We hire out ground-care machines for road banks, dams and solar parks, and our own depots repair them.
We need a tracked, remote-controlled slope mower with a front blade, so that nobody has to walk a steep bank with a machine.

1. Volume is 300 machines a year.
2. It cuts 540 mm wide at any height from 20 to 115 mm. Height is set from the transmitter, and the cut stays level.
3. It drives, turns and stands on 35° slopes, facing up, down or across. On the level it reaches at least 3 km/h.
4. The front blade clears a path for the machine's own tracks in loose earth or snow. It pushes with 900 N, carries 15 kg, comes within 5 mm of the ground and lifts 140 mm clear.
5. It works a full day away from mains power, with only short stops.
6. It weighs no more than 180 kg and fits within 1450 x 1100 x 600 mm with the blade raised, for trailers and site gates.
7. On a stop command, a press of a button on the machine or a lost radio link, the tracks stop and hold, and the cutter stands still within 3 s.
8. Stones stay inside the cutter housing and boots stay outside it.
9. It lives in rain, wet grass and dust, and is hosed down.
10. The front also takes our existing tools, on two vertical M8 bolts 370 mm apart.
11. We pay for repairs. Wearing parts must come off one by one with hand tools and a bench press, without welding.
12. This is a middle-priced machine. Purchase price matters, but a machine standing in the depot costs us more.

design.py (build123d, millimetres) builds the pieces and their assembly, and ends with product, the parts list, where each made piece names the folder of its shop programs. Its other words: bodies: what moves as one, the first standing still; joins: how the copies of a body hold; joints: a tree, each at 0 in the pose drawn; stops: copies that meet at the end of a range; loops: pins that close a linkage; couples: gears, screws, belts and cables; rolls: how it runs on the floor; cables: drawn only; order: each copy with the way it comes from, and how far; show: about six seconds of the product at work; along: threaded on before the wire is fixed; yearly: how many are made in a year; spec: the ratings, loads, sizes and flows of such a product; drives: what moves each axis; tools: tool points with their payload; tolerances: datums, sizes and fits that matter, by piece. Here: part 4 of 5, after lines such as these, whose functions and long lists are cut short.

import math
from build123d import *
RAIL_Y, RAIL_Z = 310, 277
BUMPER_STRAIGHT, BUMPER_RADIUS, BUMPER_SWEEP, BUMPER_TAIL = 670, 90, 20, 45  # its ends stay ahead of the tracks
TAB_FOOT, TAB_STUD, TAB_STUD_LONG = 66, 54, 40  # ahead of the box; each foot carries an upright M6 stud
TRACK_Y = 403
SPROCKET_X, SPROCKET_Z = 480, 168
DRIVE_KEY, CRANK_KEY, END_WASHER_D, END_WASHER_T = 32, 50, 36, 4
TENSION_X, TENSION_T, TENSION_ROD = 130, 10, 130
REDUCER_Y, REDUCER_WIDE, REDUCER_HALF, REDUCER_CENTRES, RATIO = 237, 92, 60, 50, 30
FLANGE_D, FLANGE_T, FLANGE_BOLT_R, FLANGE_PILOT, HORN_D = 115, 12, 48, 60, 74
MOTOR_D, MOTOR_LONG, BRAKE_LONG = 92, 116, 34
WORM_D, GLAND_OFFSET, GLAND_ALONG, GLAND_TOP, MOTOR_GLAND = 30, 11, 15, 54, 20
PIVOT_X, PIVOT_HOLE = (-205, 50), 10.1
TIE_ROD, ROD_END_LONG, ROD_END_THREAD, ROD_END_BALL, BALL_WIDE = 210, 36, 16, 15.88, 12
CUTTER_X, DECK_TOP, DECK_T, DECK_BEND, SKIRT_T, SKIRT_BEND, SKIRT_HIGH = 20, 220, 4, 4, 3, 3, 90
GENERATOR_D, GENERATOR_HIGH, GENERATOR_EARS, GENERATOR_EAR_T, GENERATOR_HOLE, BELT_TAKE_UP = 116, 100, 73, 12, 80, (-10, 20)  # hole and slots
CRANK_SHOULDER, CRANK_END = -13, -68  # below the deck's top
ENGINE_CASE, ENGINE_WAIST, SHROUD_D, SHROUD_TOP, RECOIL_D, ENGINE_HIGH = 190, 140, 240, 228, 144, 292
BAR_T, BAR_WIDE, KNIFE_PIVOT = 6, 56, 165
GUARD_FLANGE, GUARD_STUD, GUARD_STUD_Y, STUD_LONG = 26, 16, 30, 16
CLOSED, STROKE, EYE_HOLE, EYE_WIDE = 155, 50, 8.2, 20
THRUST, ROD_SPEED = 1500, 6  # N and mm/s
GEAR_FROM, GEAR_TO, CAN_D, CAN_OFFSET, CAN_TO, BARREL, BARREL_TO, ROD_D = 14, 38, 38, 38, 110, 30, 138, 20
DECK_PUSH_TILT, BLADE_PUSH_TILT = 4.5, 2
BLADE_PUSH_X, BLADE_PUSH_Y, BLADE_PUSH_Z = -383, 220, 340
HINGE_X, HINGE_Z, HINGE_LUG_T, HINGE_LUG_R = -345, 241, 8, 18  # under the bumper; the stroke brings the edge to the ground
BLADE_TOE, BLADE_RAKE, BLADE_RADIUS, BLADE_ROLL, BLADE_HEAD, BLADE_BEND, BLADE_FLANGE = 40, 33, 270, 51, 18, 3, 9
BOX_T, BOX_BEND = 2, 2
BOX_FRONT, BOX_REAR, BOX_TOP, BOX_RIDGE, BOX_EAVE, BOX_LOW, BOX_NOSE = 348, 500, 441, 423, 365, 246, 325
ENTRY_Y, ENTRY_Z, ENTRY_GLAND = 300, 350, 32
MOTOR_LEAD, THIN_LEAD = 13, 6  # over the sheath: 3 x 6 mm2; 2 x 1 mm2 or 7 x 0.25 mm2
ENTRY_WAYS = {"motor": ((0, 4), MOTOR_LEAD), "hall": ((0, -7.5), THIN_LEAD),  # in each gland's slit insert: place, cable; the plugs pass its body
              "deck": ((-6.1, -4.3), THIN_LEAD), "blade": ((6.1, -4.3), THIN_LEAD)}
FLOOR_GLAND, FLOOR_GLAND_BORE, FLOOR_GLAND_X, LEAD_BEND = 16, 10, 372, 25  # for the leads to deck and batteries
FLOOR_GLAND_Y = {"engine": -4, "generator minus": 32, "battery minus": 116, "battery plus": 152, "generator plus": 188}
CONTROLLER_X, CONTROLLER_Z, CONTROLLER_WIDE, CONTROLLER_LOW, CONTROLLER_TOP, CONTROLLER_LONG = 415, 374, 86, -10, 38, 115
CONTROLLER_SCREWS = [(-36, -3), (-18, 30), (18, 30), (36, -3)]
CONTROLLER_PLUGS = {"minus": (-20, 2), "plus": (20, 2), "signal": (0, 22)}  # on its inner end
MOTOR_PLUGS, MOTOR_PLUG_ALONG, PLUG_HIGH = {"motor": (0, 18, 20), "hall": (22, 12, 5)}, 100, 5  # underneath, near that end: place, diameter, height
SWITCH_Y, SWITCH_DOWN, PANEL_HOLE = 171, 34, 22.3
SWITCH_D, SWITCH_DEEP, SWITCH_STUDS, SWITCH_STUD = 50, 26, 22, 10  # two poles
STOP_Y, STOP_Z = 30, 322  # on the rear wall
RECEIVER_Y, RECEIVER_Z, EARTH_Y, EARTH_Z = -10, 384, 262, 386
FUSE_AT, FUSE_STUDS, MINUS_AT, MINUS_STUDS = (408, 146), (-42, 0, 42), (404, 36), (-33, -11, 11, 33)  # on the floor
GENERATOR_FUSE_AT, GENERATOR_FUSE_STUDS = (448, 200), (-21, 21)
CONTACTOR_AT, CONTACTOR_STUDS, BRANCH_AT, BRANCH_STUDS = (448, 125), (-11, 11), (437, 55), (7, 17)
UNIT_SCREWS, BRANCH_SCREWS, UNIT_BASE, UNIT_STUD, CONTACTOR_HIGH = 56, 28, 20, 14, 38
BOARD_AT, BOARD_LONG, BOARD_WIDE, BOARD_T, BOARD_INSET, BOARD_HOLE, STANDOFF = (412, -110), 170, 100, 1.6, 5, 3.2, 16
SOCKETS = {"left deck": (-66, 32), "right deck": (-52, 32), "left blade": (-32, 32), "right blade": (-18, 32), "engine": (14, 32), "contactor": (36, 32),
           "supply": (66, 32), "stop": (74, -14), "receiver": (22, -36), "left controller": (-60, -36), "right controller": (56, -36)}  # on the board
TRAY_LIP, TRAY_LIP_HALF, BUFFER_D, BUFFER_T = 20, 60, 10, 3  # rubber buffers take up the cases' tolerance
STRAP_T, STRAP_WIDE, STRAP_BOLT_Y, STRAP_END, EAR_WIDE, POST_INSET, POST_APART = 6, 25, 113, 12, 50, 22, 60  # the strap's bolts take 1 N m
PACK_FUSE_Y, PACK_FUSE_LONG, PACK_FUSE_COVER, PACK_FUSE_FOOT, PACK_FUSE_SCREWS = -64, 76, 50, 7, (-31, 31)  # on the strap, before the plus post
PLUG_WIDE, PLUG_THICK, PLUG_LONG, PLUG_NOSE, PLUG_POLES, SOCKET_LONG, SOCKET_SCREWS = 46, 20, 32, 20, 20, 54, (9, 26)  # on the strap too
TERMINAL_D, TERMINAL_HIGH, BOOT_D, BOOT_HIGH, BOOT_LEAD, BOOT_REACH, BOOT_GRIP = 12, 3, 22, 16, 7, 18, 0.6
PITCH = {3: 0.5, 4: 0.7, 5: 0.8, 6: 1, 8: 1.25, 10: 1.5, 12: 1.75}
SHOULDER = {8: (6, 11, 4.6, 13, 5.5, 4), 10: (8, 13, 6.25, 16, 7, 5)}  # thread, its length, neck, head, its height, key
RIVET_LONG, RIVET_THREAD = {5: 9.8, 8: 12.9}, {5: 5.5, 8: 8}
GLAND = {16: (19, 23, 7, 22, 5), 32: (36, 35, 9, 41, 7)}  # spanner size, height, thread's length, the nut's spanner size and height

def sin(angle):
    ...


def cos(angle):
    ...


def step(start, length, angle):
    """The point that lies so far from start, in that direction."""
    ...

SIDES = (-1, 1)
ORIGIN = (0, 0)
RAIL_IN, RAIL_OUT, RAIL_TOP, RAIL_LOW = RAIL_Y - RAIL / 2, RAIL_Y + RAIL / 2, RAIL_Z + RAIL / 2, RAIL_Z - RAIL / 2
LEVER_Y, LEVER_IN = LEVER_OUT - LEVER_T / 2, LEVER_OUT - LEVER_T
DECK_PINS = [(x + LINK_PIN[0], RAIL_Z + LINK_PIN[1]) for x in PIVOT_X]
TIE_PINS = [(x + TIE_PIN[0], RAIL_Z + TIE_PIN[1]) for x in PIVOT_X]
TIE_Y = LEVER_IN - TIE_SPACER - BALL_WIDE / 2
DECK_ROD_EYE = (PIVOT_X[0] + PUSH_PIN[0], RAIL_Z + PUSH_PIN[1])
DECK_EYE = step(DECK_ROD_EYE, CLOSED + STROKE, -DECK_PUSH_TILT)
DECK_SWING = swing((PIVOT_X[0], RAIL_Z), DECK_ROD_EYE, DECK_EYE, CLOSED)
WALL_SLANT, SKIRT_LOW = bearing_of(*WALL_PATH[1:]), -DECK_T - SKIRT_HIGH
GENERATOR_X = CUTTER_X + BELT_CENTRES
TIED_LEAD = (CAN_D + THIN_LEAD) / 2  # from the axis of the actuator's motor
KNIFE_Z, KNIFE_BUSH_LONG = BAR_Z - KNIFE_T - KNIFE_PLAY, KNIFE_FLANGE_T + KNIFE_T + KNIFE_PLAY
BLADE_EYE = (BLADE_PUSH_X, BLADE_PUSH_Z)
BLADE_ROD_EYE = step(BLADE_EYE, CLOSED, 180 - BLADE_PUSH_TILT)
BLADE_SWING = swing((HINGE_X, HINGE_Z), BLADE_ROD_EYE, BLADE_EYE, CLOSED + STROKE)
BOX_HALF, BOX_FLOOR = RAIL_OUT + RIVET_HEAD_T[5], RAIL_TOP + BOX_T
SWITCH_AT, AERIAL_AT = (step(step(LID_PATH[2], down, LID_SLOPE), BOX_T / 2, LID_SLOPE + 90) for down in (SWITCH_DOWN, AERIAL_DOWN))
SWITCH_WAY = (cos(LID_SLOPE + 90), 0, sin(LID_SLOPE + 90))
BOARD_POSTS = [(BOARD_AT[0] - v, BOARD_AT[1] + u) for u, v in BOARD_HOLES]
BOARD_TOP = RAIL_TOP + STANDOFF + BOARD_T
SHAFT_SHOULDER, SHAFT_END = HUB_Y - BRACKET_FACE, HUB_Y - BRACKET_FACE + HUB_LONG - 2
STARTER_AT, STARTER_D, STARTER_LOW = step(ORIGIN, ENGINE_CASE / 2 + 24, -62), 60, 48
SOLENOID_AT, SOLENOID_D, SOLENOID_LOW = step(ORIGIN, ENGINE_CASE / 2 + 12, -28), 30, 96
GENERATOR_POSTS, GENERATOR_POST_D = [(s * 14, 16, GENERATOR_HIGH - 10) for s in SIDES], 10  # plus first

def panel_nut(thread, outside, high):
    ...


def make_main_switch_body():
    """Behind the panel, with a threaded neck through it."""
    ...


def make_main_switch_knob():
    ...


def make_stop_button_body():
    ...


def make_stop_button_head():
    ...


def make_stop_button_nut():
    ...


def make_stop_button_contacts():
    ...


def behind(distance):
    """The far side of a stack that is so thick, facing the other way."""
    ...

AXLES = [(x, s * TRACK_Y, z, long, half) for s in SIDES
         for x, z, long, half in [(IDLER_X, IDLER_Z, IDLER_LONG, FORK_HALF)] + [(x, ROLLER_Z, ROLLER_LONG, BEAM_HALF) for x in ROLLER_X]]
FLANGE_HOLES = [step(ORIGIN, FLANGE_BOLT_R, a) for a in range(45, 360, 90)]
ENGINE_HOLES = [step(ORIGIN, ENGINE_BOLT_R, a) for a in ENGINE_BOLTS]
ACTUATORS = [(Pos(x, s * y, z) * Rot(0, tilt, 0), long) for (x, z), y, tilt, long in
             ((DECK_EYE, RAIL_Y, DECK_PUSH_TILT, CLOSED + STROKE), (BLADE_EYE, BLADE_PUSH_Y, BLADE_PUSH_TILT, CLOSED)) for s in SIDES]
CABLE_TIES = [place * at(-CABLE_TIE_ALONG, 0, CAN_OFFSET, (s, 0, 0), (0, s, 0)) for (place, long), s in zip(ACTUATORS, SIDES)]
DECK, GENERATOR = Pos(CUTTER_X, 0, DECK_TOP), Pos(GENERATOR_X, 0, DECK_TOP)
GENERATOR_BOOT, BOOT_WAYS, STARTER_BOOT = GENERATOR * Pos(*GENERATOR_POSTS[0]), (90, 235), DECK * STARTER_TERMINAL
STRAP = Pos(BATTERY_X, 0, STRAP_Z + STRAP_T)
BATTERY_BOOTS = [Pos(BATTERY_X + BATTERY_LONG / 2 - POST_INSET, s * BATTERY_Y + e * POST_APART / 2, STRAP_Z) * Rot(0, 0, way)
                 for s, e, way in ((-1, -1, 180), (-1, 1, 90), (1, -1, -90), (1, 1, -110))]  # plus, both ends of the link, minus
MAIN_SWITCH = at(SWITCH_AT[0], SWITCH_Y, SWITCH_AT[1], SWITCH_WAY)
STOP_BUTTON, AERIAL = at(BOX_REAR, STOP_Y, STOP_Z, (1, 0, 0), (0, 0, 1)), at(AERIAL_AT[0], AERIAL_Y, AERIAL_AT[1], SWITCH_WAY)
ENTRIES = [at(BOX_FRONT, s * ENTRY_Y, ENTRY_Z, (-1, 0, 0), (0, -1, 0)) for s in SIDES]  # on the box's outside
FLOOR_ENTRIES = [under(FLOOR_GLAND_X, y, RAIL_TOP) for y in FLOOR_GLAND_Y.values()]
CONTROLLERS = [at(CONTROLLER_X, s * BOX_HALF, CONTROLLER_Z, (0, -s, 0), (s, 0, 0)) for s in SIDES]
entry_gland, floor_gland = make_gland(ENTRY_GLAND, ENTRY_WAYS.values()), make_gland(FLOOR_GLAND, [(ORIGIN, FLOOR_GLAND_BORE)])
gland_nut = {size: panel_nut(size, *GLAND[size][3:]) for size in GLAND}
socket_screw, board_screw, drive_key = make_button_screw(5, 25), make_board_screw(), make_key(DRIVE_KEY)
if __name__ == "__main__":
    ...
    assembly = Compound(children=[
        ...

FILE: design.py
        *[Pos(x, y, BOARD_TOP) * board_screw for x, y in BOARD_POSTS],  # Board screw, locking patch
        MAIN_SWITCH * make_main_switch_body(),  # Main switch body-1
        MAIN_SWITCH * panel_nut(22, 27, 5),  # Main switch nut-1
        MAIN_SWITCH * make_main_switch_knob(),  # Main switch knob-1
        STOP_BUTTON * make_stop_button_body(),  # Stop button body-1
        STOP_BUTTON * make_stop_button_head(),  # Stop button head-1
        STOP_BUTTON * make_stop_button_nut(),  # Stop button nut-1
        STOP_BUTTON * make_stop_button_contacts(),  # Stop button contacts-1
        *[place * entry_gland for place in ENTRIES],  # Corner gland
        *[place * behind(BOX_T) * gland_nut[ENTRY_GLAND] for place in ENTRIES],  # Corner gland nut
        *[place * floor_gland for place in FLOOR_ENTRIES],  # Floor gland
        *[place * behind(BOX_T) * gland_nut[FLOOR_GLAND] for place in FLOOR_ENTRIES],  # Floor gland nut
    ])


# ================================================================ the product
X, Y, Z, FRONT, BELOW = (1, 0, 0), (0, 1, 0), (0, 0, 1), (-1, 0, 0), (0, 0, -1)
HANDS, LEFT, RIGHT = ("left", "right"), (0, -1, 0), Y
BLACK, ZINC, ALLOY = "black paint", "zinc steel", "aluminium"
S235, S355, C45, WEAR_STEEL = "mild steel S235", "structural steel S355", "steel C45", "wear steel 450 HB"
GEARMOTOR = "brushless motor 24 V 800 W 3000 rpm with Hall encoder, 4 N m spring brake and 30:1 worm reducer, 25 mm shaft"
ENGINE = "vertical-shaft petrol engine, one cylinder of 224 cc, 4.5 kW at 3000 rpm, 24 V electric start, 5 N m flywheel brake with 24 V 12 W stop solenoid (energised to run), 25 mm shaft"
ALTERNATOR = "generator 28 V 1500 W with rectifier, regulator and A pulley"
ACTUATOR = "linear actuator 24 V, 1500 N, 6 mm/s, 50 mm stroke, 8 mm eyes, self-locking lead screw, with limit switches"
BEARING = "sealed deep groove ball bearing 6203-2RS, 17 x 40 x 12, 9.6 kN"
ROD_END = "female rod end M8, right-hand, bore 8, 10 kN"
ISOLATOR = "two-pole battery isolator switch 32 V 200 A, 22 mm"
CONNECTOR = "two-pole battery connector 120 A for 16 mm2, keyed and touch-proof, latching plug and socket"
STOP = "emergency stop button 22 mm, 40 mm head, twist release, 2 NC"
ANTENNA = "puck aerial 2.4 GHz, IP67, with bulkhead nut"
CORNER_GLAND = "cable gland M32 x 1.5, nylon, IP68, with a slit insert for cables of 13, 6, 6 and 6 mm"
SINGLE_GLAND = "cable gland M16 x 1.5, nylon, IP68, with lock nut, for one cable of 5 to 10 mm"


def made(piece, material=S235, finish=BLACK):
    return {piece: {"folder": piece.lower().replace(" ", "_"), "material": material, "finish": finish}}


def unit(name, material, finish, grams, *threads, **more):
    return {"bought": name, "material": material, "finish": finish, "grams": grams, **({"threads": list(threads)} if threads else {}), **more}


def thread(d, start, end, place=ORIGIN, male=False, pitch=None):
    return {"male": male, "d": d, "pitch": pitch or PITCH[d], "from": [*place, start], "to": [*place, end]}


def base_threads(span):
    return [thread(5, 0, 12, (0, s * span / 2)) for s in SIDES]


def shoulder_screw(d, long, grams):
    size, tail = SHOULDER[d][:2]
    return unit(f"shoulder screw {d} x {long}, M{size}, ISO 7379, 12.9", "alloy steel 42CrMo4", ZINC, grams, thread(size, -2.6, -tail, male=True))


def blind_nut(d, grams):
    return unit(f"blind rivet nut M{d}, flat head, sheet 0.5-3, steel", S235, ZINC, grams, thread(d, RIVET_THREAD[d] - RIVET_LONG[d], -RIVET_LONG[d]), set=True)


def copies(piece, count, first=1):
    return [f"{piece}-{n}" for n in range(first, first + count)]


def own(piece, k, each=1):
    """The copies that belong to side, wheel or pivot number k, counted from 0."""
    return copies(piece, each, k * each + 1)


def one(piece, k):
    return f"{piece}-{k + 1}"


def joined(how, piece, others):
    return [[piece, other, how] for other in others]


def put(pieces, way=None, travel=60):
    pieces = [pieces] if isinstance(pieces, str) else pieces
    return {"put": pieces, "from": list(way), "travel": travel} if way else {"put": pieces}


def built(name, steps, way, travel):
    return [{"group": name, "steps": steps}, put("@" + name, way, travel)]


def hinge(name, on, moves, place, axis=Y, **more):
    return {"name": name, "type": "hinge", "on": on, "moves": moves, "at": list(place), "axis": list(axis), **more}


def lift_drive(joint, a, pivot, pin, eye, turn):
    """Two actuators, wired in parallel, work one lift; its torque is theirs at the shortest lever, at an end of the stroke."""
    crank, base = math.dist(pivot, pin), math.dist(pivot, eye)
    lever_at = lambda long: math.sqrt(crank ** 2 - ((crank ** 2 + long ** 2 - base ** 2) / (2 * long)) ** 2)
    torque = int(2 * THRUST * min(lever_at(CLOSED), lever_at(CLOSED + STROKE)) / 1000)
    return {"joint": joint, "rated": torque, "peak": torque, "speed": round(turn * ROD_SPEED / STROKE),
            "by": [one("Actuator housing", a), one("Actuator rod", a)],
            "brake": True}


def pinned(first, second, point, y):
    return {"between": [first, second], "at": [point[0], y, point[1]], "axis": list(Y)}


pieces = {}
for piece in ("Side rail", "Cross member", "Bumper", "Post", "Post foot", "Left motor bracket", "Right motor bracket", "Bracket rib", "Bracket block",
              "Hinge lug", "Blade actuator lug", "Deck actuator lug", "Box tab", "Battery tray", "Battery strap", "Roller beam", "Idler guide",
              "Tension block", "Idler slide", "Slide cap", "Lift tube", "Lever boss", "Deck top", "Deck skirt", "Deck lug", "Flap strip",
              "Blade rib", "Blade lug", "Blade arm", "Blade heel", "Heel pad", "Blade end rib", "Deck rear wall", "Deck rib", "Deck cross rib",
              "Outlet hood", "Hood cheek"):
    pieces |= made(piece)
for piece in ("Front lever", "Rear lever", "Cutter bar", "Idler fork", "Blade"):
    pieces |= made(piece, S355)
for piece in ("Roller", "Roller axle", "Idler axle", "Engine pulley", "Cutter adapter", "Hanger sleeve"):
    pieces |= made(piece, C45, ZINC)
for piece in ("Box tray", "Box side", "Box lid", "Lid cheek", "Belt guard"):
    pieces |= made(piece, "steel DC01")
pieces |= made("Idler hub", S355, ZINC) | made("Idler disc", S355, ZINC) | made("End washer") | made("Sprocket", C45) | made("Sprocket hub", C45)
pieces |= made("Knife", WEAR_STEEL) | made("Knife bush", C45, "blackened steel") | made("Wear strip", WEAR_STEEL) | made("Control board", "FR4", "green plastic")
pieces |= made("Flap", "rubber", "black rubber") | made("Battery pad", "rubber", "black rubber")
for name, uses in {
        "ISO4017 M6x20": ["Flap bolt"], "ISO4017 M6x110": ["Strap bolt, locking patch"], "ISO4017 M8x16": ["Bar bolt, thread lock"],
        f"ISO4017 M6x{TAB_STUD_LONG}": ["Tab stud"], "ISO4032 M6": ["Tab nut"], "ISO4017 M8x20": ["Tray bolt, locking patch"],
        "ISO10642 M10x30": ["Knife screw"], "ISO7380 M5x25": ["Socket screw, locking patch"],
        "ISO4017 M8x25": ["Hub bolt, thread lock", "Engine bolt, thread lock"], "ISO4017 M8x30": ["Generator bolt", "Heel screw"], "ISO4017 M8x35": ["Tie bolt"],
        "ISO4017 M8x45": ["Bumper bolt"], "ISO4017 M10x20": ["Axle bolt, thread lock"], "ISO4017 M10x30": ["Beam bolt", "Cutter bolt, thread lock"],
        "ISO4762 M8x16": ["Reducer screw, thread lock"], "ISO4762 M8x25": ["Sprocket screw, thread lock"], "ISO7380 M8x30": ["Hanger screw"], "ISO7380 M8x20": ["Wear screw"],
        "ISO7380 M5x16": ["Box screw, locking patch", "Lid screw, locking patch"], "ISO7380 M5x12": ["Tab screw, locking patch", "Unit screw, locking patch", "Fuse screw, locking patch"],
        "ISO7045 M3x6": ["Board screw, locking patch"], "ISO7040 M5": ["Earth nut", "Guard nut"], "ISO7040 M6": ["Eye nut", "Flap nut"],
        "ISO7040 M8": ["Pivot nut", "Hanger nut", "Tie nut", "Generator nut", "Bumper nut", "Wear nut"], "ISO7040 M10": ["Beam nut", "Knife nut"], "ISO4032 M8": ["Jam nut", "Heel nut"],
        "ISO4032 M12": ["Tension nut"], "ISO7089 M6": ["Eye washer"], "ISO7089 M8": ["Pivot washer", "Engine washer", "Generator washer", "Tray washer"],
        "ISO7089 M10": ["Axle washer", "Cutter washer", "Knife washer"], f"ROD M8x{TIE_ROD}": ["Tie rod"], f"ROD M12x{TENSION_ROD}": ["Tension rod"],
        f"FOOT {BUFFER_D}x{BUFFER_T}": ["Battery buffer"], "CLINCH M5": ["Clinch nut"], f"STUD M5x{STUD_LONG}": ["Guard stud"], f"STANDOFF M3x{STANDOFF}": ["Standoff"]}.items():
    pieces |= {use: {"bought": name} for use in uses}
for piece in ("Beam bolt", "Tension rod", "Tension nut"):
    pieces[piece]["finish"] = "blackened steel"
for piece in ("Box screw, locking patch", "Lid screw, locking patch", "Tab screw, locking patch", "Unit screw, locking patch", "Hanger screw",
              "Fuse screw, locking patch", "Socket screw, locking patch", "Knife screw", "Wear screw"):
    pieces[piece]["finish"] = ZINC
BUSH = unit("flanged composite bush 10 x 12 x 7, flange 18", S235, ZINC, 3)
pieces |= {
    "Pivot screw": shoulder_screw(10, 50, 45), "Eye screw": shoulder_screw(8, 30, 19), "Push screw": shoulder_screw(8, 40, 23),
    "Lever bush": BUSH, "Arm bush": BUSH, "Hanger bush": unit("flanged composite bush 12 x 14 x 7, flange 20", S235, ZINC, 3),
    "Bearing inner ring": unit(BEARING, "bearing steel 100Cr6", "steel", 19), "Bearing outer ring": unit(BEARING, "bearing steel 100Cr6", "steel", 46),
    "Hanger washer": unit("large or penny washer ISO7093 M8, 24 x 2, zinc steel", S235, ZINC, 6),
    "Tie spacer": unit("steel round spacer M8 x 5, plain, outside 14", S235, ZINC, 4),
    "Axle circlip": unit("shaft circlip DIN 471 17 x 1, groove 16.2 x 1.1", "spring steel", "blackened steel", 0.8, flexible=True),
    "Drive key": unit(f"parallel key DIN6885 A 8 x 7 x {DRIVE_KEY}, steel C45", C45, "steel", 13),
    "Crank key": unit(f"parallel key DIN6885 A 8 x 7 x {CRANK_KEY}, steel C45", C45, "steel", 21),
    "Rod end": unit(ROD_END, C45, "brass", 33, thread(8, -ROD_END_LONG, ROD_END_THREAD - ROD_END_LONG)),
    "Rod end ball": unit(ROD_END, "bearing steel 100Cr6", "steel", 10),
    "Rail plug": unit("tube end plug or cap, plug for tube 40 x 40 x 1-2.5", "HDPE", "black plastic", 9),
    "Bumper plug": unit("tube end plug or cap, plug for tube 30 x 30 x 1-2.5", "HDPE", "black plastic", 5),
    "Tube plug": unit("ribbed domed plug for round tube 22 x 2", "HDPE", "black plastic", 3),
    "Corner gland": unit(CORNER_GLAND, "PA6", "black plastic", 32, thread(ENTRY_GLAND, 0, -GLAND[ENTRY_GLAND][2], male=True, pitch=1.5)),
    "Corner gland nut": unit(CORNER_GLAND, "PA6", "black plastic", 5.5, thread(ENTRY_GLAND, 0, GLAND[ENTRY_GLAND][4], pitch=1.5)),
    "Floor gland": unit(SINGLE_GLAND, "PA6", "black plastic", 7, thread(FLOOR_GLAND, 0, -GLAND[FLOOR_GLAND][2], male=True, pitch=1.5)),
    "Floor gland nut": unit(SINGLE_GLAND, "PA6", "black plastic", 1.3, thread(FLOOR_GLAND, 0, GLAND[FLOOR_GLAND][4], pitch=1.5)),
    "Lid seal": unit("self-adhesive closed-cell EPDM foam sealing strip 10 x 4", "foam", "black rubber", 10),
    "Rivet nut": blind_nut(5, 2), "Lid rivet nut": blind_nut(5, 2), "Tray rivet nut": blind_nut(8, 6.7), "Heel rivet nut": blind_nut(8, 6.7),
    "Track": unit("rubber track 120 x 60 x 34 links with steel cord and cross bars", "rubber", "black rubber", 9560),
    "V-belt": unit("raw-edge V-belt AX, 13 x 8, inside length 630, 2.5 kW", "rubber", "black rubber", 69, flexible=True),
    "Left reducer case": unit(GEARMOTOR, "aluminium A380", BLACK, 2100, *(thread(8, 0, -FLANGE_T, p) for p in FLANGE_HOLES)),
    "Right reducer case": unit(GEARMOTOR, "aluminium A380", BLACK, 2100, *(thread(8, 0, -FLANGE_T, p) for p in FLANGE_HOLES)),
    "Reducer output": unit(GEARMOTOR, "alloy steel 42CrMo4", "steel", 1600, thread(8, SHAFT_END, SHAFT_END - 22)),
    "Motor housing": unit(GEARMOTOR, "aluminium 6063-T6", BLACK, 600), "Motor stator": unit(GEARMOTOR, "copper", "copper", 1400),  # windings on iron
    "Motor rotor": unit(GEARMOTOR, C45, "steel", 1200), "Motor brake": unit(GEARMOTOR, S235, BLACK, 600),
    "Engine block": unit(ENGINE, "aluminium A380", ALLOY, 6800, *(thread(8, 0, 22, p) for p in ENGINE_HOLES)),
    "Engine shroud": unit(ENGINE, "PP", "black plastic", 1100), "Engine tank": unit(ENGINE, "HDPE", "black plastic", 450),
    "Engine silencer": unit(ENGINE, "steel DC01", "dark grey paint", 900), "Engine air cleaner": unit(ENGINE, "PP", "black plastic", 550),
    "Engine starter": unit(ENGINE, S235, ZINC, 900), "Engine stop solenoid": unit(ENGINE, S235, ZINC, 180),
    "Engine crankshaft": unit(ENGINE, "alloy steel 42CrMo4", "steel", 4300, thread(10, CRANK_END, CRANK_END + 32)),
    "Generator case": unit(ALTERNATOR, "aluminium A380", ALLOY, 1600), "Generator stator": unit(ALTERNATOR, S235, BLACK, 150),
    "Generator rotor": unit(ALTERNATOR, C45, "steel", 2200),
    "Actuator housing": unit(ACTUATOR, "aluminium 6063-T6", ALLOY, 780), "Actuator rod": unit(ACTUATOR, "aluminium 6063-T6", ALLOY, 120),
    "Cable tie": unit("cable tie 3.6 x 200, UV-stabilised nylon, 180 N", "pa66", "black plastic", 1, flexible=True),
    "Battery": unit("sealed lead-acid battery 12 V 12.5 Ah, 151 x 98 x 95", "ABS", "black plastic", 3900),
    "Motor controller": unit("brushless motor controller 24 V 60 A with Hall input and brake output", "aluminium 6063-T6", ALLOY, 650,
                             *(thread(5, 0, 12, p) for p in CONTROLLER_SCREWS)),
    "Main fuse": unit("bolt-down fuse 32 V 125 A in a covered holder", "PA6-GF30", "black plastic", 60),
    "Battery socket": unit(CONNECTOR, "PC", "red plastic", 75), "Battery plug": unit(CONNECTOR, "PC", "red plastic", 65),
    "Terminal boot": unit("push-on rubber terminal boot for a 12 mm post", "rubber EPDM", "black rubber", 6),
    "Generator boot": unit("push-on rubber terminal boot for a 10 mm post, two outlets", "rubber EPDM", "red rubber", 7),
    "Controller fuses": unit("two bolt-down fuses 32 V 60 A in a holder with a common stud", "PA6-GF30", "black plastic", 130, *base_threads(UNIT_SCREWS)),
    "Generator fuse": unit("bolt-down fuse 32 V 80 A in a holder", "PA6-GF30", "black plastic", 80, *base_threads(UNIT_SCREWS)),
    "Branch fuses": unit("blade fuses 32 V 15 A and 3 A in a two-way holder", "PA6-GF30", "black plastic", 35, *base_threads(BRANCH_SCREWS)),
    "Minus bar": unit("bus bar 200 A with four M8 studs on an insulating base", "PA6-GF30", "black plastic", 110, *base_threads(UNIT_SCREWS)),
    "Contactor": unit("DC contactor 150 A, 24 V 6 W coil", "PA6-GF30", "black plastic", 250, *base_threads(UNIT_SCREWS)),
    "Radio receiver": unit("radio receiver 2.4 GHz, 5 V, 8 channels on one serial line, fail-safe", "ABS", "black plastic", 20, thread(5, 0, 12)),
    "Aerial": unit(ANTENNA, "ABS", "black plastic", 25, thread(8, 0, -10, male=True, pitch=0.75)),
    "Aerial nut": unit(ANTENNA, "brass C360", "brass", 3, thread(8, 0, 4, pitch=0.75)),
    "Main switch body": unit(ISOLATOR, "PA6-GF30", "black plastic", 170, thread(22, -BOX_T, 14 - BOX_T, male=True, pitch=1.5)),
    "Main switch nut": unit(ISOLATOR, "brass C360", ZINC, 10, thread(22, 0, 5, pitch=1.5)), "Main switch knob": unit(ISOLATOR, "PA6", "yellow plastic", 25),
    "Stop button body": unit(STOP, "PA6", "black plastic", 14, thread(22, 0, -13, male=True, pitch=1.5)), "Stop button head": unit(STOP, "PA6", "red plastic", 14),
    "Stop button nut": unit(STOP, "PA6", "grey plastic", 4, thread(22, -BOX_T, -BOX_T - 6, pitch=1.5)), "Stop button contacts": unit(STOP, "PA6", "grey plastic", 28),
}

ENGINE_PARTS = [f"Engine {part}-1" for part in ("block", "shroud", "tank", "silencer", "air cleaner", "starter", "stop solenoid")]
GENERATOR_PARTS = ["Generator case-1", "Generator stator-1"]
bodies = {
    "frame": copies("Side rail", 2),
    "lift lever": copies("Front lever", 2) + ["Lift tube-1"] + copies("Lever boss", 2) + copies("Tube plug", 2),
    "deck": (["Deck top-1", "V-belt-1", "Belt guard-1"] + copies("Deck skirt", 2) + copies("Deck lug", 4) + copies("Guard stud", 4) + copies("Guard nut", 4)
             + copies("Hanger sleeve", 4) + copies("Hanger washer", 4) + copies("Hanger screw", 4) + copies("Hanger nut", 4)
             + ["Deck rear wall-1", "Deck cross rib-1", "Generator boot-1", "Terminal boot-5"] + copies("Deck rib", 2)
             + copies("Flap", 2) + copies("Outlet hood", 2) + copies("Hood cheek", 4) + copies("Flap strip", 2) + copies("Flap bolt", 8) + copies("Flap nut", 8)
             + ENGINE_PARTS + copies("Engine washer", 3) + copies("Engine bolt, thread lock", 3)
             + GENERATOR_PARTS + copies("Generator washer", 2) + copies("Generator bolt", 2) + copies("Generator nut", 2)),
    "cutter": (["Engine crankshaft-1", "Crank key-1", "Engine pulley-1", "Cutter adapter-1", "Cutter bar-1", "Cutter washer-1", "Cutter bolt, thread lock-1"]
               + copies("Bar bolt, thread lock", 2) + copies("Knife bush", 2) + copies("Knife screw", 2) + copies("Knife washer", 2) + copies("Knife nut", 2)),
    "generator rotor": ["Generator rotor-1"],
    "blade": (["Blade-1", "Wear strip-1"] + copies("Wear screw", 6) + copies("Wear nut", 6) + copies("Blade rib", 4) + copies("Blade lug", 4) + copies("Blade arm", 2) + copies("Arm bush", 4)
              + copies("Blade end rib", 2) + copies("Blade heel", 2) + copies("Heel rivet nut", 2) + copies("Heel nut", 2) + copies("Heel screw", 2)
              + copies("Eye screw", 2, 5) + copies("Eye washer", 2, 5) + copies("Eye nut", 2, 5)),
    "main switch": ["Main switch knob-1"], "stop button": ["Stop button head-1"],
}
joints = [
    hinge("deck lift", "frame", "lift lever", (PIVOT_X[0], 0, RAIL_Z), range=[0, DECK_SWING], holds_by=["Actuator rod-1", "Actuator housing-1"]),
    hinge("deck hanger", "lift lever", "deck", (DECK_PINS[0][0], 0, DECK_PINS[0][1]), range=[-DECK_SWING, 0]),
    hinge("cutter", "deck", "cutter", (CUTTER_X, 0, DECK_TOP), BELOW),
    hinge("generator", "deck", "generator rotor", (GENERATOR_X, 0, DECK_TOP), BELOW),
    hinge("blade lift", "frame", "blade", (HINGE_X, 0, HINGE_Z), (0, -1, 0), range=[0, BLADE_SWING], holds_by=["Actuator rod-3", "Actuator housing-3"]),
    hinge("main switch", "frame", "main switch", (SWITCH_AT[0], SWITCH_Y, SWITCH_AT[1]), SWITCH_WAY, range=[0, 90], holds_by=["Main switch knob-1", "Main switch body-1"]),
    {"name": "stop button", "type": "slide", "on": "frame", "moves": "stop button", "at": [BOX_REAR, STOP_Y, STOP_Z], "axis": list(FRONT), "range": [0, 5],
     "holds_by": ["Stop button head-1", "Stop button body-1"]},
]
couples = [{"follows": "generator", "drive": "cutter", "between": ["Generator rotor-1", "Engine pulley-1"], "belt": "V-belt-1"}]
drives = [{"joint": "cutter", "by": ["Engine block-1", "Engine crankshaft-1"], "rated": 13, "peak": 14, "speed": 18000, "brake": True},
          lift_drive("deck lift", 0, (PIVOT_X[0], RAIL_Z), DECK_ROD_EYE, DECK_EYE, DECK_SWING),
          lift_drive("blade lift", 2, (HINGE_X, HINGE_Z), BLADE_ROD_EYE, BLADE_EYE, BLADE_SWING)]
stops = [{"joint": "blade lift", "at": BLADE_SWING, "between": [one("Heel screw", k), one("Heel pad", k)]} for k in range(2)]
loops = []

# MIG fillets; each weldment is coated after welding.
joins = (joined("weld", "Bumper-1", copies("Side rail", 2) + copies("Hinge lug", 4) + copies("Blade actuator lug", 4))
         + joined("weld", "Cross member-1", copies("Side rail", 2) + copies("Box tab", 2)) + joined("weld", "Cross member-2", copies("Side rail", 2))
         + joined("stake", "Cross member-1", copies("Tray rivet nut", 2)) + joined("stake", "Cross member-2", copies("Tray rivet nut", 2, 3))
         + joined("weld", "Lift tube-1", copies("Front lever", 2))
         + joined("weld", "Deck top-1", copies("Deck skirt", 2) + copies("Deck lug", 4) + copies("Deck rib", 2) + ["Deck rear wall-1", "Deck cross rib-1"])
         + joined("weld", "Deck rear wall-1", copies("Deck skirt", 2) + copies("Deck rib", 2)) + joined("weld", "Deck cross rib-1", copies("Deck skirt", 2) + copies("Deck rib", 2))
         + joined("weld", "Blade-1", copies("Blade rib", 4) + copies("Blade end rib", 2) + copies("Blade lug", 4))
         + joined("weld", "Box tray-1", copies("Box side", 2)) + joined("weld", "Box lid-1", copies("Lid cheek", 2))
         + joined("weld", "Outlet hood-1", copies("Hood cheek", 2)) + joined("weld", "Outlet hood-2", copies("Hood cheek", 2, 3))
         + joined("press", "Deck top-1", copies("Guard stud", 4))
         + joined("press", "Battery-1", copies("Terminal boot", 2)) + joined("press", "Battery-2", copies("Terminal boot", 2, 3))
         + joined("press", "Engine starter-1", ["Terminal boot-5"]) + joined("press", "Generator case-1", ["Generator boot-1"])
         + joined("press", "Bumper-1", copies("Bumper plug", 2)) + joined("press", "Lift tube-1", copies("Tube plug", 2))
         + joined("press", "Box tray-1", copies("Standoff", 6) + copies("Clinch nut", 2)) + joined("stake", "Box tray-1", copies("Lid rivet nut", 4))
         + joined("glue", "Box lid-1", ["Lid seal-1"])
         + joined("glue", "Battery tray-1", ["Battery pad-1"] + copies("Battery buffer", 4)))  # self-adhesive

frame_steps = [put(copies("Side rail", 2)), put(copies("Cross member", 2), Z), put("Bumper-1", FRONT), put(copies("Post", 4), BELOW),
               put(copies("Post foot", 4), BELOW), put(copies("Bracket rib", 2), X), put(copies("Bracket block", 2), BELOW),
               put(["Left motor bracket-1", "Right motor bracket-1"], X, 200), put(copies("Hinge lug", 4), FRONT),
               put(copies("Blade actuator lug", 4) + copies("Deck actuator lug", 4) + copies("Box tab", 2), Z), put(copies("Heel pad", 2), BELOW),
               put(copies("Tray rivet nut", 4), BELOW, 20)]
gear_steps, lift_steps, tie_steps, blade_pins = [], [], [], []

for k, (s, hand) in enumerate(zip(SIDES, HANDS)):
    outward, inside = (0, s, 0), (0, -s, 0)
    rail, bracket, beam, case = one("Side rail", k), f"{hand.title()} motor bracket-1", one("Roller beam", k), f"{hand.title()} reducer case-1"
    posts, track, sprocket_copy = own("Post", k, 2), one("Track", k), one("Sprocket", k)
    joins += (joined("weld", rail, posts + own("Bracket block", k) + own("Hinge lug", k, 2) + own("Deck actuator lug", k, 2) + own("Heel pad", k))
              + [[a, b, "weld"] for a, b in zip(posts, own("Post foot", k, 2))]
              + joined("weld", one("Bracket rib", k), [posts[1], bracket]) + joined("weld", bracket, own("Bracket block", k))
              + joined("weld", beam, own("Idler guide", k) + own("Tension block", k))
              + joined("weld", one("Idler slide", k), own("Idler fork", k) + own("Slide cap", k))
              + joined("weld", one("Idler hub", k), own("Idler disc", k)) + joined("weld", one("Front lever", k), own("Lever boss", k))
              + joined("weld", one("Blade arm", k), own("Blade rib", k, 2) + own("Blade heel", k)) + joined("stake", one("Blade heel", k), own("Heel rivet nut", k))
              + joined("press", one("Blade arm", k), own("Arm bush", k, 2)) + joined("press", rail, own("Rail plug", k))
              + joined("stake", rail, own("Rivet nut", k, 3)))
    frame_steps.append(put(own("Rivet nut", k, 3), outward, 20))

    # Track unit: beam, three rollers, idler on its tensioner, gearmotor and sprocket.
    gear_steps += built(f"{hand} beam", [put(beam), put(own("Idler guide", k) + own("Tension block", k), Z)], outward, 200)
    gear_steps += [put(own("Beam bolt", k, 4), Z, 40), put(own("Beam nut", k, 4), BELOW, 80)]
    for n in (1, 2, 3, 0):
        w = 4 * k + n
        x, y, z = AXLES[w][:3]
        name = f"{hand} roller {n}" if n else f"{hand} idler"
        wheel = own("Roller", 3 * k + n - 1) if n else own("Idler hub", k) + own("Idler disc", k)
        axle = one("Roller axle", 3 * k + n - 1) if n else one("Idler axle", k)
        rings = list(zip(own("Bearing inner ring", w, 2), own("Bearing outer ring", w, 2)))
        bodies[name] = wheel + own("Bearing outer ring", w, 2)
        joints.append(hinge(name, "frame", name, (x, y, z), (0, -1, 0)))
        couples.append({"follows": name, "drive": f"{hand} track", "between": [wheel[-1], sprocket_copy], "belt": track})
        joins += joined("press", wheel[0], own("Bearing outer ring", w, 2))
        steps = [put(wheel[0])] + [put(disc, inside) for disc in wheel[1:]] + [put(list(rings[0]), (0, -1, 0), 30), put(axle, Y, 130), put(list(rings[1]), Y, 30)]
        steps += [put(one("Axle circlip", 2 * w + e), way, 10) for e, way in enumerate((LEFT, RIGHT))]
        if not n:
            nuts = own("Tension nut", k, 3)
            gear_steps += built(f"{hand} tensioner", [put(own("Idler fork", k)), put(own("Idler slide", k), X), put(own("Slide cap", k), X),
                                                      put(own("Tension rod", k), X), put(nuts[0], X, 140), put(nuts[1], X, 80)], FRONT, 350)
            gear_steps.append(put(nuts[2], X, 40))
        gear_steps += built(name + " wheel", steps, BELOW if n else FRONT, 150)
        for e, way in enumerate(((0, -1, 0), Y)):
            gear_steps += [put(one("Axle washer", 2 * w + e), way, 30), put(one("Axle bolt, thread lock", 2 * w + e), way, 30)]
    gearmotor = [case] + [one(part, k) for part in ("Reducer output", "Motor housing", "Motor stator", "Motor rotor", "Motor brake")]
    gear_steps += [{"put": gearmotor, "path": [[0, -s * 50, 0], [0, 0, -300]]}, put(own("Reducer screw, thread lock", k, 4), outward, 40), put(own("Drive key", k), X, 120),
                   put(own("Sprocket hub", k), outward), put(sprocket_copy, outward), put(own("Sprocket screw, thread lock", k, 4), outward),
                   put(own("End washer", k), outward), put(own("Hub bolt, thread lock", k), outward)]
    bodies[f"{hand} sprocket"] = [sprocket_copy] + [one(part, k) for part in ("Reducer output", "Drive key", "Sprocket hub", "End washer", "Hub bolt, thread lock")] + own("Sprocket screw, thread lock", k, 4)
    bodies[f"{hand} rotor"] = own("Motor rotor", k)
    joints += [hinge(f"{hand} track", "frame", f"{hand} sprocket", (SPROCKET_X, s * TRACK_Y, SPROCKET_Z), (0, -1, 0)),
               hinge(f"{hand} rotor", "frame", f"{hand} rotor", (SPROCKET_X, s * REDUCER_Y, SPROCKET_Z + REDUCER_CENTRES), X)]
    couples.append({"follows": f"{hand} rotor", "drive": f"{hand} track", "ratio": RATIO, "between": [one("Motor rotor", k), one("Reducer output", k)], "unit": True})
    drives.append({"joint": f"{hand} track", "by": [one("Motor stator", k), one("Motor rotor", k)], "rated": 59, "peak": 90, "speed": 600, "brake": True})  # at 39 and 60 A

    # Deck linkage: front and rear bell crank, tied into a parallelogram.
    for n, (lever_copy, body) in enumerate(((one("Front lever", k), "lift lever"), (one("Rear lever", k), f"{hand} rear lever"))):
        p = 2 * k + n
        bushes = [one("Lever bush", p), one("Hanger bush", p)]
        joins += joined("press", lever_copy, bushes)
        bodies[body] = bodies.get(body, [lever_copy]) + bushes + [one(part, p) for part in ("Tie bolt", "Tie spacer", "Tie nut", "Rod end ball")]
        if n:
            lift_steps += built(body + " with bushes", [put(lever_copy), put(bushes[0], outward, 20), put(bushes[1], inside, 20)], Z, 150)
        lift_steps += [put(one("Pivot screw", p), outward, 80), put(one("Pivot washer", p), inside, 30), put(one("Pivot nut", p), inside, 30), put(one("Hanger sleeve", p), inside, 30)]
        tie_steps += [put(one("Hanger washer", p), outward, 20), put(one("Hanger screw", p), outward, 40), put(one("Hanger nut", p), inside, 30),
                      put(one("Tie bolt", p), outward, 50), put(one("Tie spacer", p), inside, 40)]
    bodies["lift lever"] += [one("Push screw", k), one("Eye washer", 6 + k), one("Eye nut", 6 + k)]
    bodies[f"{hand} tie rod"] = own("Tie rod", k) + own("Rod end", k, 2) + own("Jam nut", k, 2)
    joints += [hinge(f"{hand} rear lever", "frame", f"{hand} rear lever", (PIVOT_X[1], s * LEVER_Y, RAIL_Z), range=[0, DECK_SWING]),
               hinge(f"{hand} tie rod", "lift lever", f"{hand} tie rod", (TIE_PINS[0][0], s * TIE_Y, TIE_PINS[0][1]), range=[-DECK_SWING, 0])]
    loops += [pinned("deck", f"{hand} rear lever", DECK_PINS[1], s * LEVER_Y), pinned(f"{hand} tie rod", f"{hand} rear lever", TIE_PINS[1], s * TIE_Y)]
    tie_steps += built(f"{hand} tie", [put(own("Tie rod", k))] + [move for p, way in ((2 * k, FRONT), (2 * k + 1, X)) for move in
                                                                (put(one("Jam nut", p), way), put([one("Rod end", p), one("Rod end ball", p)], way))], inside, 40)
    tie_steps.append(put(own("Tie nut", k, 2), inside, 30))

    # The four actuators: each swings on its rear eye, and its rod is pinned to what it moves.
    for a, use, moved, eye, rod_eye, y, tilt, stroke in ((k, "deck", "lift lever", DECK_EYE, DECK_ROD_EYE, RAIL_Y, DECK_PUSH_TILT, [-STROKE, 0]),
                                                         (k + 2, "blade", "blade", BLADE_EYE, BLADE_ROD_EYE, BLADE_PUSH_Y, BLADE_PUSH_TILT, [0, STROKE])):
        name, parts = f"{hand} {use} actuator", [one("Actuator housing", a), one("Actuator rod", a)]
        bodies[name], bodies[f"{hand} {use} rod"] = parts[:1], parts[1:]
        joints += [hinge(name + " eye", "frame", name, (eye[0], s * y, eye[1])),
                   {"name": name, "type": "slide", "on": name, "moves": f"{hand} {use} rod", "at": [rod_eye[0], s * y, rod_eye[1]], "axis": [-cos(tilt), 0, sin(tilt)], "range": stroke}]
        loops.append(pinned(f"{hand} {use} rod", moved, rod_eye, s * y))
        tie_steps += [put(parts, Z, 120), put(one("Eye screw", a), outward, 50), put(one("Eye washer", a), inside, 15), put(one("Eye nut", a), inside, 15)]
    bodies[f"{hand} deck actuator"] += own("Cable tie", k)
    joins += joined("tie", one("Cable tie", k), own("Actuator housing", k))
    tie_steps += [put(one("Push screw", k), outward), put(one("Eye washer", 6 + k), inside, 30), put(one("Eye nut", 6 + k), inside, 30)]
    for kind, head, tail in (("Pivot", outward, inside), ("Eye", inside, outward)):
        blade_pins += [put(one(kind + " screw", 4 + k), head, 80), put(one(kind + " washer", 4 + k), tail, 30), put(one(kind + " nut", 4 + k), tail, 30)]

    bodies[f"knife {k + 1}"] = own("Knife", k)
    joints.append(hinge(f"knife {k + 1}", "cutter", f"knife {k + 1}", (CUTTER_X - s * KNIFE_PIVOT, 0, KNIFE_Z), Z, holds_by="load"))  # swings free; spinning holds it out

lever_steps = [put("Lift tube-1"), put("Front lever-1", LEFT), put("Front lever-2", RIGHT), put("Lever boss-1", LEFT), put("Lever boss-2", RIGHT),
               put(["Lever bush-1", "Hanger bush-3", "Tube plug-1"], LEFT, 20), put(["Lever bush-3", "Hanger bush-1", "Tube plug-2"], RIGHT, 20)]
deck_steps = [put("Deck top-1"), put(copies("Guard stud", 4), Z, 20), put(copies("Deck skirt", 2), BELOW, 100), put("Deck rear wall-1", BELOW, 100),
              put(copies("Deck rib", 2), BELOW, 100), put("Deck cross rib-1", BELOW, 100), put(copies("Deck lug", 4), Z),
              put(copies("Flap", 2), X, 30), put(copies("Flap strip", 2), X, 30), put(copies("Flap bolt", 4), FRONT), put(copies("Flap nut", 4), X, 30)]
for k, s in enumerate(SIDES):
    normal = Vector(cos(WALL_SLANT + 90), s * sin(WALL_SLANT + 90), 0)
    deck_steps += [put(one("Outlet hood", k), normal, 60), put(own("Hood cheek", k, 2), normal, 60),
                   put(own("Flap bolt", 2 + k, 2), normal, 30), put(own("Flap nut", 2 + k, 2), -normal, 30)]
blade_steps = [put("Blade-1"), put(copies("Blade rib", 4) + copies("Blade end rib", 2) + copies("Blade lug", 4), (0.8, 0, -0.6), 100),
               put(copies("Blade arm", 2), X, 120), put(copies("Blade heel", 2), BELOW),
               put(["Arm bush-1", "Arm bush-3"], LEFT, 20), put(["Arm bush-2", "Arm bush-4"], RIGHT, 20),
               *(put(copies(piece, 2), (sin(BLADE_SWING), 0, cos(BLADE_SWING)), 35) for piece in ("Heel rivet nut", "Heel nut", "Heel screw")),
               put("Wear strip-1", (-sin(BLADE_RAKE), 0, cos(BLADE_RAKE))), put(copies("Wear screw", 6), (-sin(BLADE_RAKE), 0, cos(BLADE_RAKE))),
               put(copies("Wear nut", 6), (sin(BLADE_RAKE), 0, -cos(BLADE_RAKE)), 30)]
pack_steps = [put("Battery tray-1"), put("Battery pad-1", Z, 140), put(copies("Battery buffer", 2), X, 20), put(copies("Battery buffer", 2, 3), FRONT, 20),
              put("Battery-1", Z, 140), put("Battery-2", Z, 140), put("Battery strap-1", Z), put(copies("Strap bolt, locking patch", 2), BELOW, 120),
              put(["Main fuse-1", "Battery socket-1"], Z), put(copies("Fuse screw, locking patch", 2) + copies("Socket screw, locking patch", 2), Z),
              put(copies("Terminal boot", 4), Z)]
box_steps = [put("Box tray-1"), put(copies("Standoff", 6), BELOW, 20), put(copies("Clinch nut", 2), X, 20), put("Box side-1", LEFT), put("Box side-2", RIGHT),
             put("Lid rivet nut-1", FRONT, 20), put(copies("Lid rivet nut", 3, 2), X, 20),
             put(copies("Corner gland", 2), FRONT, 20), put(copies("Corner gland nut", 2), X, 20), put(copies("Floor gland", 5), BELOW, 20), put(copies("Floor gland nut", 5), Z, 20),
             put("Unit screw, locking patch-20", FRONT, 20), put("Earth nut-1", X, 20),
             put(["Stop button body-1", "Stop button head-1"], X, 30), put("Stop button nut-1", FRONT, 30), put("Stop button contacts-1", FRONT, 30),
             put(["Controller fuses-1", "Generator fuse-1", "Contactor-1", "Minus bar-1", "Branch fuses-1"], Z, 160), put(copies("Unit screw, locking patch", 10, 9), BELOW, 20),
             put("Control board-1", Z, 160), put(copies("Board screw, locking patch", 6), Z, 160),
             put(copies("Motor controller", 2), Z, 160), put(copies("Unit screw, locking patch", 4), LEFT, 20), put(copies("Unit screw, locking patch", 4, 5), RIGHT, 20),
             put("Radio receiver-1", Z, 100), put("Unit screw, locking patch-19", FRONT, 20)]
INTO_LID = [-v for v in SWITCH_WAY]
lid_steps = [put("Box lid-1"), put("Lid cheek-1", LEFT), put("Lid cheek-2", RIGHT), put("Lid seal-1", BELOW), put("Aerial-1", SWITCH_WAY, 30), put("Aerial nut-1", INTO_LID, 20),
             put("Main switch body-1", INTO_LID, 30), put("Main switch nut-1", SWITCH_WAY, 30), put("Main switch knob-1", SWITCH_WAY, 30)]
cutter_steps = [put("Cutter adapter-1"), put("Cutter bar-1", BELOW), put(copies("Bar bolt, thread lock", 2), BELOW), put(copies("Knife", 2), BELOW), put(copies("Knife bush", 2), BELOW),
                put(copies("Knife screw", 2), BELOW), put(copies("Knife washer", 2), Z, 30), put(copies("Knife nut", 2), Z, 30)]

order = (frame_steps + [put(copies("Rail plug", 2), X, 30)] + [put(one("Bumper plug", k), (sin(BUMPER_SWEEP), s * cos(BUMPER_SWEEP), 0), 30) for k, s in enumerate(SIDES)]
         + [put(copies("Bumper bolt", 2), Z), put(copies("Bumper nut", 2), BELOW, 30)] + gear_steps
         + built("box", box_steps, Z, 200) + [put(copies("Tab screw, locking patch", 2), FRONT, 20), put(copies("Box screw, locking patch", 3), LEFT, 20), put(copies("Box screw, locking patch", 3, 4), RIGHT, 20)]
         + [put(copies("Tab stud", 2), BELOW, 45), put(copies("Tab nut", 2), Z, 45)]
         + built("lid", lid_steps, Z, 120) + [put("Lid screw, locking patch-1", FRONT, 20), put(copies("Lid screw, locking patch", 3, 2), X, 20)]
         + built("front levers", lever_steps, Z, 200) + lift_steps + built("deck shell", deck_steps, BELOW, 300) + tie_steps
         + built("front blade", blade_steps, FRONT, 200) + blade_pins + [{"put": copies("Cable tie", 2), "in_place": "wound"}]
         + [put(GENERATOR_PARTS + ["Generator rotor-1"], Z, 300), put(copies("Generator washer", 2), BELOW, 120), put(copies("Generator bolt", 2), BELOW, 120),
            put(copies("Generator nut", 2), Z, 120), put(ENGINE_PARTS + ["Engine crankshaft-1"], Z, 320), put(copies("Engine washer", 3), BELOW, 120),
            put(copies("Engine bolt, thread lock", 3), BELOW, 120), put("Crank key-1", X, 30), put("Engine pulley-1", BELOW, 120),
            {"put": ["V-belt-1"], "in_place": "wound"},  # laid on with the generator slid forward
            put("Belt guard-1", BELOW, 120), put(copies("Guard nut", 4), BELOW, 120), put("Generator boot-1", Z, 30), put("Terminal boot-5", X, 20)]
         + built("cutter head", cutter_steps, BELOW, 120) + [put("Cutter washer-1", BELOW), put("Cutter bolt, thread lock-1", BELOW),
            {"group": "battery pack", "steps": pack_steps}, {"put": ["@battery pack"], "path": [[0, 0, -10], [250, 0, 0]]},  # wired, fused and covered; plugged in last
            *({"put": copies(piece, 2), "path": [[0, 0, -30], [40, 0, 0], [0, 0, -200]]} for piece in ("Tray washer", "Tray bolt, locking patch")),  # up behind the outlet hoods
            put(copies("Tray washer", 2, 3), BELOW, 30), put(copies("Tray bolt, locking patch", 2, 3), BELOW, 30),
            {"put": ["Battery plug-1"], "path": [[0, PLUG_NOSE + 2, 0], [0, 0, 5], [0, 72, 0], [0, 0, -160]]},
            {"put": copies("Track", 2), "in_place": "wound"}])  # levered on with the idlers backed off


def lead(d, colour, *points):
    """A cable through points, which are on the frame unless they name a body. A point may bring its direction: (point, way)."""
    points = [p if isinstance(p[0], tuple) else (p, None) for p in points]
    places = [Vector(*p[-3:]) for p, way in points]
    runs = [(b - a).normalized() for a, b in zip(places, places[1:])]
    through = [[p[0] if isinstance(p[0], str) else "frame", list(place), list((Vector(way) if way else before + after).normalized())]
               for (p, way), place, before, after in zip(points, places, runs[:1] + runs, runs + runs[-1:])]
    return {"d": d, "finish": colour + " rubber", "through": through}


def on(place, x, y, z):
    return tuple((place * Pos(x, y, z)).position)


def corner_gland(k, use):
    """The straight run into the box."""
    (high, long), (u, v) = GLAND[ENTRY_GLAND][1:3], ENTRY_WAYS[use][0]
    return [(on(ENTRIES[k], -SIDES[k] * u, v, depth), X) for depth in (high, -long)]


def floor_gland_run(use, heading=None, post=None):
    """The straight run up through the floor: after a quarter turn from that heading, and before another onto a stud."""
    (high, long), place = GLAND[FLOOR_GLAND][1:3], (FLOOR_GLAND_X, FLOOR_GLAND_Y[use])
    run = [((*place, RAIL_TOP - high), Z), ((*place, RAIL_TOP + long), Z)]
    if heading is not None:
        run.insert(0, ((*step(place, -LEAD_BEND, heading), RAIL_TOP - high - LEAD_BEND), (cos(heading), sin(heading), 0)))
    return run + [(post, (post[0] - place[0], post[1] - place[1], 0))] if post else run


def board_socket(name, pin=0):
    """pin: how many pitches from the socket's middle."""
    u, v = SOCKETS[name]
    return (BOARD_AT[0] - v, BOARD_AT[1] + u + 4 * pin, BOARD_TOP + 8), BELOW


def controller_plug(k, use):
    if use in MOTOR_PLUGS:
        u, diameter, high = MOTOR_PLUGS[use]
        if use == "motor":  # an angled plug
            return on(CONTROLLERS[k], u, CONTROLLER_LOW - high / 2, MOTOR_PLUG_ALONG - diameter / 2), (0, -SIDES[k], 0)
        return on(CONTROLLERS[k], u, CONTROLLER_LOW - high, MOTOR_PLUG_ALONG), Z
    return on(CONTROLLERS[k], *CONTROLLER_PLUGS[use], CONTROLLER_LONG + PLUG_HIGH), (0, SIDES[k], 0)


def leaving(end):
    return end[0], tuple(-c for c in end[1])


def stud(unit_at, u, v, high=UNIT_BASE):
    return unit_at[0] + u, unit_at[1] + v, BOX_FLOOR + high + UNIT_STUD


def from_boot(place, way=0, body="frame"):
    """The straight run from a post out of its boot's sleeve."""
    heading = tuple(Vector(on(place, cos(way), sin(way), 0)) - place.position)
    return [((body, *on(place, r * cos(way), r * sin(way), BOOT_LEAD)), heading) for r in (0, BOOT_REACH)]


def into_boot(place, body="frame"):
    return [leaving(end) for end in from_boot(place, 0, body)[::-1]]


LEFT_FUSE, FUSES_IN, RIGHT_FUSE = (stud(FUSE_AT, 0, v) for v in FUSE_STUDS)
GENERATOR_FUSE_IN, GENERATOR_FUSE_OUT = (stud(GENERATOR_FUSE_AT, 0, v) for v in GENERATOR_FUSE_STUDS)
MINUS = [stud(MINUS_AT, 0, v) for v in MINUS_STUDS]
CONTACTOR_OUT, CONTACTOR_IN = (stud(CONTACTOR_AT, 0, v, CONTACTOR_HIGH) for v in CONTACTOR_STUDS)
LIFTS_OUT, LIFTS_IN, LOGIC_OUT, LOGIC_IN = (stud(BRANCH_AT, s * BRANCH_STUDS[0], e * BRANCH_STUDS[1]) for s in SIDES for e in SIDES)
(DRIVE_POLE_IN, DRIVE_POLE_OUT), (ENGINE_POLE_IN, ENGINE_POLE_OUT) = (
    [on(MAIN_SWITCH, s * SWITCH_STUDS / 2, e * SWITCH_STUDS / 2, -BOX_T - SWITCH_DEEP - SWITCH_STUD) for s in SIDES] for e in SIDES)
PLUG_MINUS, PLUG_PLUS = ((on(STRAP, s * PLUG_POLES / 2, SOCKET_LONG + PLUG_LONG, PLUG_THICK / 2), Y) for s in SIDES)
MINUS_POST = ("deck", *on(GENERATOR, *GENERATOR_POSTS[1][:2], GENERATOR_HIGH))
STARTER_POST = ("deck", CUTTER_X + STARTER_AT[0] + STARTER_D / 2, STARTER_AT[1])
ENGINE_PLUG = ("deck", CUTTER_X + SOLENOID_AT[0] + SOLENOID_D / 2, SOLENOID_AT[1])
ENGINE_EARTH = ("deck", *step((CUTTER_X, 0), ENGINE_CASE / 2, 20), 320)
cables = [
    # On the pack: the link, plus through its fuse to the socket, and minus
    lead(8, "black", from_boot(BATTERY_BOOTS[1])[0], into_boot(BATTERY_BOOTS[2])[1]),
    lead(8, "red", *from_boot(BATTERY_BOOTS[0]), (on(STRAP, STRAP_WIDE / 2, PACK_FUSE_Y - 15, PACK_FUSE_FOOT), (-1, 0, 0.5))),
    lead(8, "red", (on(STRAP, 0, PACK_FUSE_Y + PACK_FUSE_COVER / 2, 15), Y), (on(STRAP, PLUG_POLES / 2, 0, PLUG_THICK / 2), Y)),
    lead(8, "black", *from_boot(BATTERY_BOOTS[3]), (on(STRAP, PLUG_WIDE / 2, 20, PLUG_THICK / 2), (-1, -1, 0))),
    # From the plug, with slack to pull it; both poles of the main switch, with loops so that the lid lifts off; contactor; each controller through its fuse
    lead(8, "red", PLUG_PLUS, (456, 142, 231), (438, 165, 218), (393, 166, 230), *floor_gland_run("battery plus"), (371, 142, 328), (389, 87, 357), (432, 96, 367), DRIVE_POLE_IN),
    lead(8, "black", PLUG_MINUS, (422, 137, 245), (424, 162, 192), (379, 146, 181), *floor_gland_run("battery minus"), (379, 106, 327), MINUS[3]),
    lead(8, "red", DRIVE_POLE_IN, ENGINE_POLE_IN),
    lead(8, "red", DRIVE_POLE_OUT, (469, 135, 361), (477, 73, 360), (444, 58, 369), (419, 87, 373), CONTACTOR_IN),
    lead(8, "red", ENGINE_POLE_OUT, (392, 148, 384), (401, 130, 368), (430, 133, 352), GENERATOR_FUSE_IN),
    lead(8, "red", CONTACTOR_OUT, (428, 129, 344), FUSES_IN),
    lead(6, "red", RIGHT_FUSE, (429, 192, 367), controller_plug(1, "plus")),
    lead(6, "red", LEFT_FUSE, (413, 32, 355), (404, -87, 374), controller_plug(0, "plus")),
    lead(6, "black", MINUS[3], (399, 120, 351), (397, 144, 359), controller_plug(1, "minus")),
    lead(6, "black", MINUS[0], (423, -42, 351), (437, -143, 378), controller_plug(0, "minus")),
    lead(8, "green", MINUS[2], (390, 97, 350), (371, 174, 373), ((BOX_FRONT + 10, EARTH_Y - 2.5, EARTH_Z), Y)),  # bonds the frame
    # Deck to box: each lead arches over, passes under the cross member, and is still slack with the deck right down
    lead(8, "black", *from_boot(GENERATOR_BOOT, BOOT_WAYS[0], "deck"), ("deck", 191, 49, 320), ("deck", 197, 110, 360), ("deck", 263, 144, 377), (292, 177, 263),
         *floor_gland_run("generator plus", 0), (381, 191, 326), (418, 208, 338), GENERATOR_FUSE_OUT),
    lead(8, "black", MINUS_POST, ("deck", 225, 35, 381), ("deck", 257, 40, 404), ("deck", 286, 40, 394), (312, 33, 263),
         *floor_gland_run("generator minus", 0, MINUS[1])),
    lead(6, "black", ((*ENGINE_PLUG, 346), X), ("deck", 177, -75, 375), ("deck", 205, -89, 398), ("deck", 264, -97, 405), (311, -29, 265),
         *floor_gland_run("engine", 20), (371, -17, 343), (375, -73, 363), board_socket("engine")),
    # On the deck: the starter's feed and return, its solenoid, and the regulator's sense lead
    lead(6, "red", *from_boot(GENERATOR_BOOT, BOOT_WAYS[1], "deck"), ("deck", 177, -4, 317), *into_boot(STARTER_BOOT, "deck")),
    lead(6, "black", MINUS_POST, ("deck", 194, 27, 333), ("deck", 179, 30, 334), (ENGINE_EARTH, FRONT)),
    lead(4, "red", ((*ENGINE_PLUG, 336), X), ("deck", 149, -78, 334), ((*STARTER_POST, 332), FRONT)),
    lead(4, "red", (("deck", GENERATOR_X - 14, -10, DECK_TOP + GENERATOR_HIGH - 10), (-0.3, -0.6, 1)), ("deck", 178, -25, 324), ((*ENGINE_PLUG, 326), FRONT)),
    # Board: its two fused supplies and minus, contactor coil, both channels of the stop button, radio, controllers
    lead(6, "red", CONTACTOR_OUT, (437, 88, 340), LIFTS_IN),
    lead(6, "red", CONTACTOR_IN, (457, 115, 347), (457, 98, 342), LOGIC_IN),
    lead(4, "red", LIFTS_OUT, (396, -10, 361), (384, -35, 345), board_socket("supply")),
    lead(4, "red", LOGIC_OUT, (411, 6, 352), (393, -15, 352), board_socket("supply", 1)),
    lead(4, "black", MINUS[0], (393, -28, 342), (385, -43, 337), board_socket("supply", -1)),
    lead(4, "black", leaving(board_socket("contactor")), (400, -38, 350), (441, 74, 342), ((CONTACTOR_AT[0], CONTACTOR_AT[1] - 21, BOX_FLOOR + 32), Y)),
    lead(5, "black", leaving(board_socket("stop")), (435, -27, 339), (on(STOP_BUTTON, 5, 19, -39), Y)),
    lead(4, "black", leaving(board_socket("receiver")), (409, -73, 360), ((BOX_FRONT + BOX_T + 8, RECEIVER_Y - 24, RECEIVER_Z), Y)),
    lead(2, "black", ((BOX_FRONT + BOX_T + 15, RECEIVER_Y, RECEIVER_Z), X), (381, -26, 392), (410, -58, 388), (430, -78, 382), (on(AERIAL, 0, 0, -10), SWITCH_WAY)),
    lead(4, "black", leaving(board_socket("left controller")), (421, -188, 385), controller_plug(0, "signal")),
    lead(4, "black", leaving(board_socket("right controller")), (439, -5, 355), (403, 168, 400), controller_plug(1, "signal")),
]
IN_BOX = {"left hall": [(380, -287, 337), (393, -254, 331)], "right hall": [(389, 286, 324), (422, 256, 326)],
          "left deck": [(374, -285, 347), (382, -203, 352)], "left blade": [(374, -298, 346), (386, -266, 343), (363, -202, 354)],
          "right blade": [(376, 298, 344), (396, 223, 341), (378, 153, 350), (379, -57, 383), (381, -99, 364)],
          "right deck": [(372, 287, 346), (394, 199, 353), (383, 127, 376), (393, 22, 400), (392, -131, 375)]}
for k, (s, hand) in enumerate(zip(SIDES, HANDS)):
    gland = lambda a, use: ((f"{hand} {use} actuator", *on(ACTUATORS[a][0], 6 - GEAR_FROM, 0, CAN_OFFSET + 8)), X)
    motor = lambda across: ((SPROCKET_X - REDUCER_HALF - MOTOR_LONG - GLAND_ALONG, s * (REDUCER_Y + across), SPROCKET_Z + REDUCER_CENTRES + GLAND_TOP), Z)
    tied = (f"{hand} deck actuator", *on(CABLE_TIES[k], TIED_LEAD, 0, 0))
    cables += [
        lead(MOTOR_LEAD, "black", motor(-GLAND_OFFSET), (217, s * 168, 355), (156, s * 225, 344), (201, s * 290, 334), (247, s * 302, 348), *corner_gland(k, "motor"), controller_plug(k, "motor")),
        lead(THIN_LEAD, "black", motor(GLAND_OFFSET), (285, s * 253, 290), (275, s * 284, 316), *corner_gland(k, "hall"), *IN_BOX[hand + " hall"], controller_plug(k, "hall")),
        lead(THIN_LEAD, "black", gland(k, "deck"), (90, s * 314, 345), (200, s * 300, 326), *corner_gland(k, "deck"), *IN_BOX[hand + " deck"], board_socket(hand + " deck")),
        lead(THIN_LEAD, "black", gland(k + 2, "blade"), (-335, s * 262, 368), (-270, s * 332, 352), (-150, s * 338, 362), (tied, (cos(DECK_PUSH_TILT), 0, -sin(DECK_PUSH_TILT))),
             (-20, s * 336, 372), (90, s * 324, 348), (200, s * 316, 334), *corner_gland(k, "blade"), *IN_BOX[hand + " blade"], board_socket(hand + " blade")),
    ]
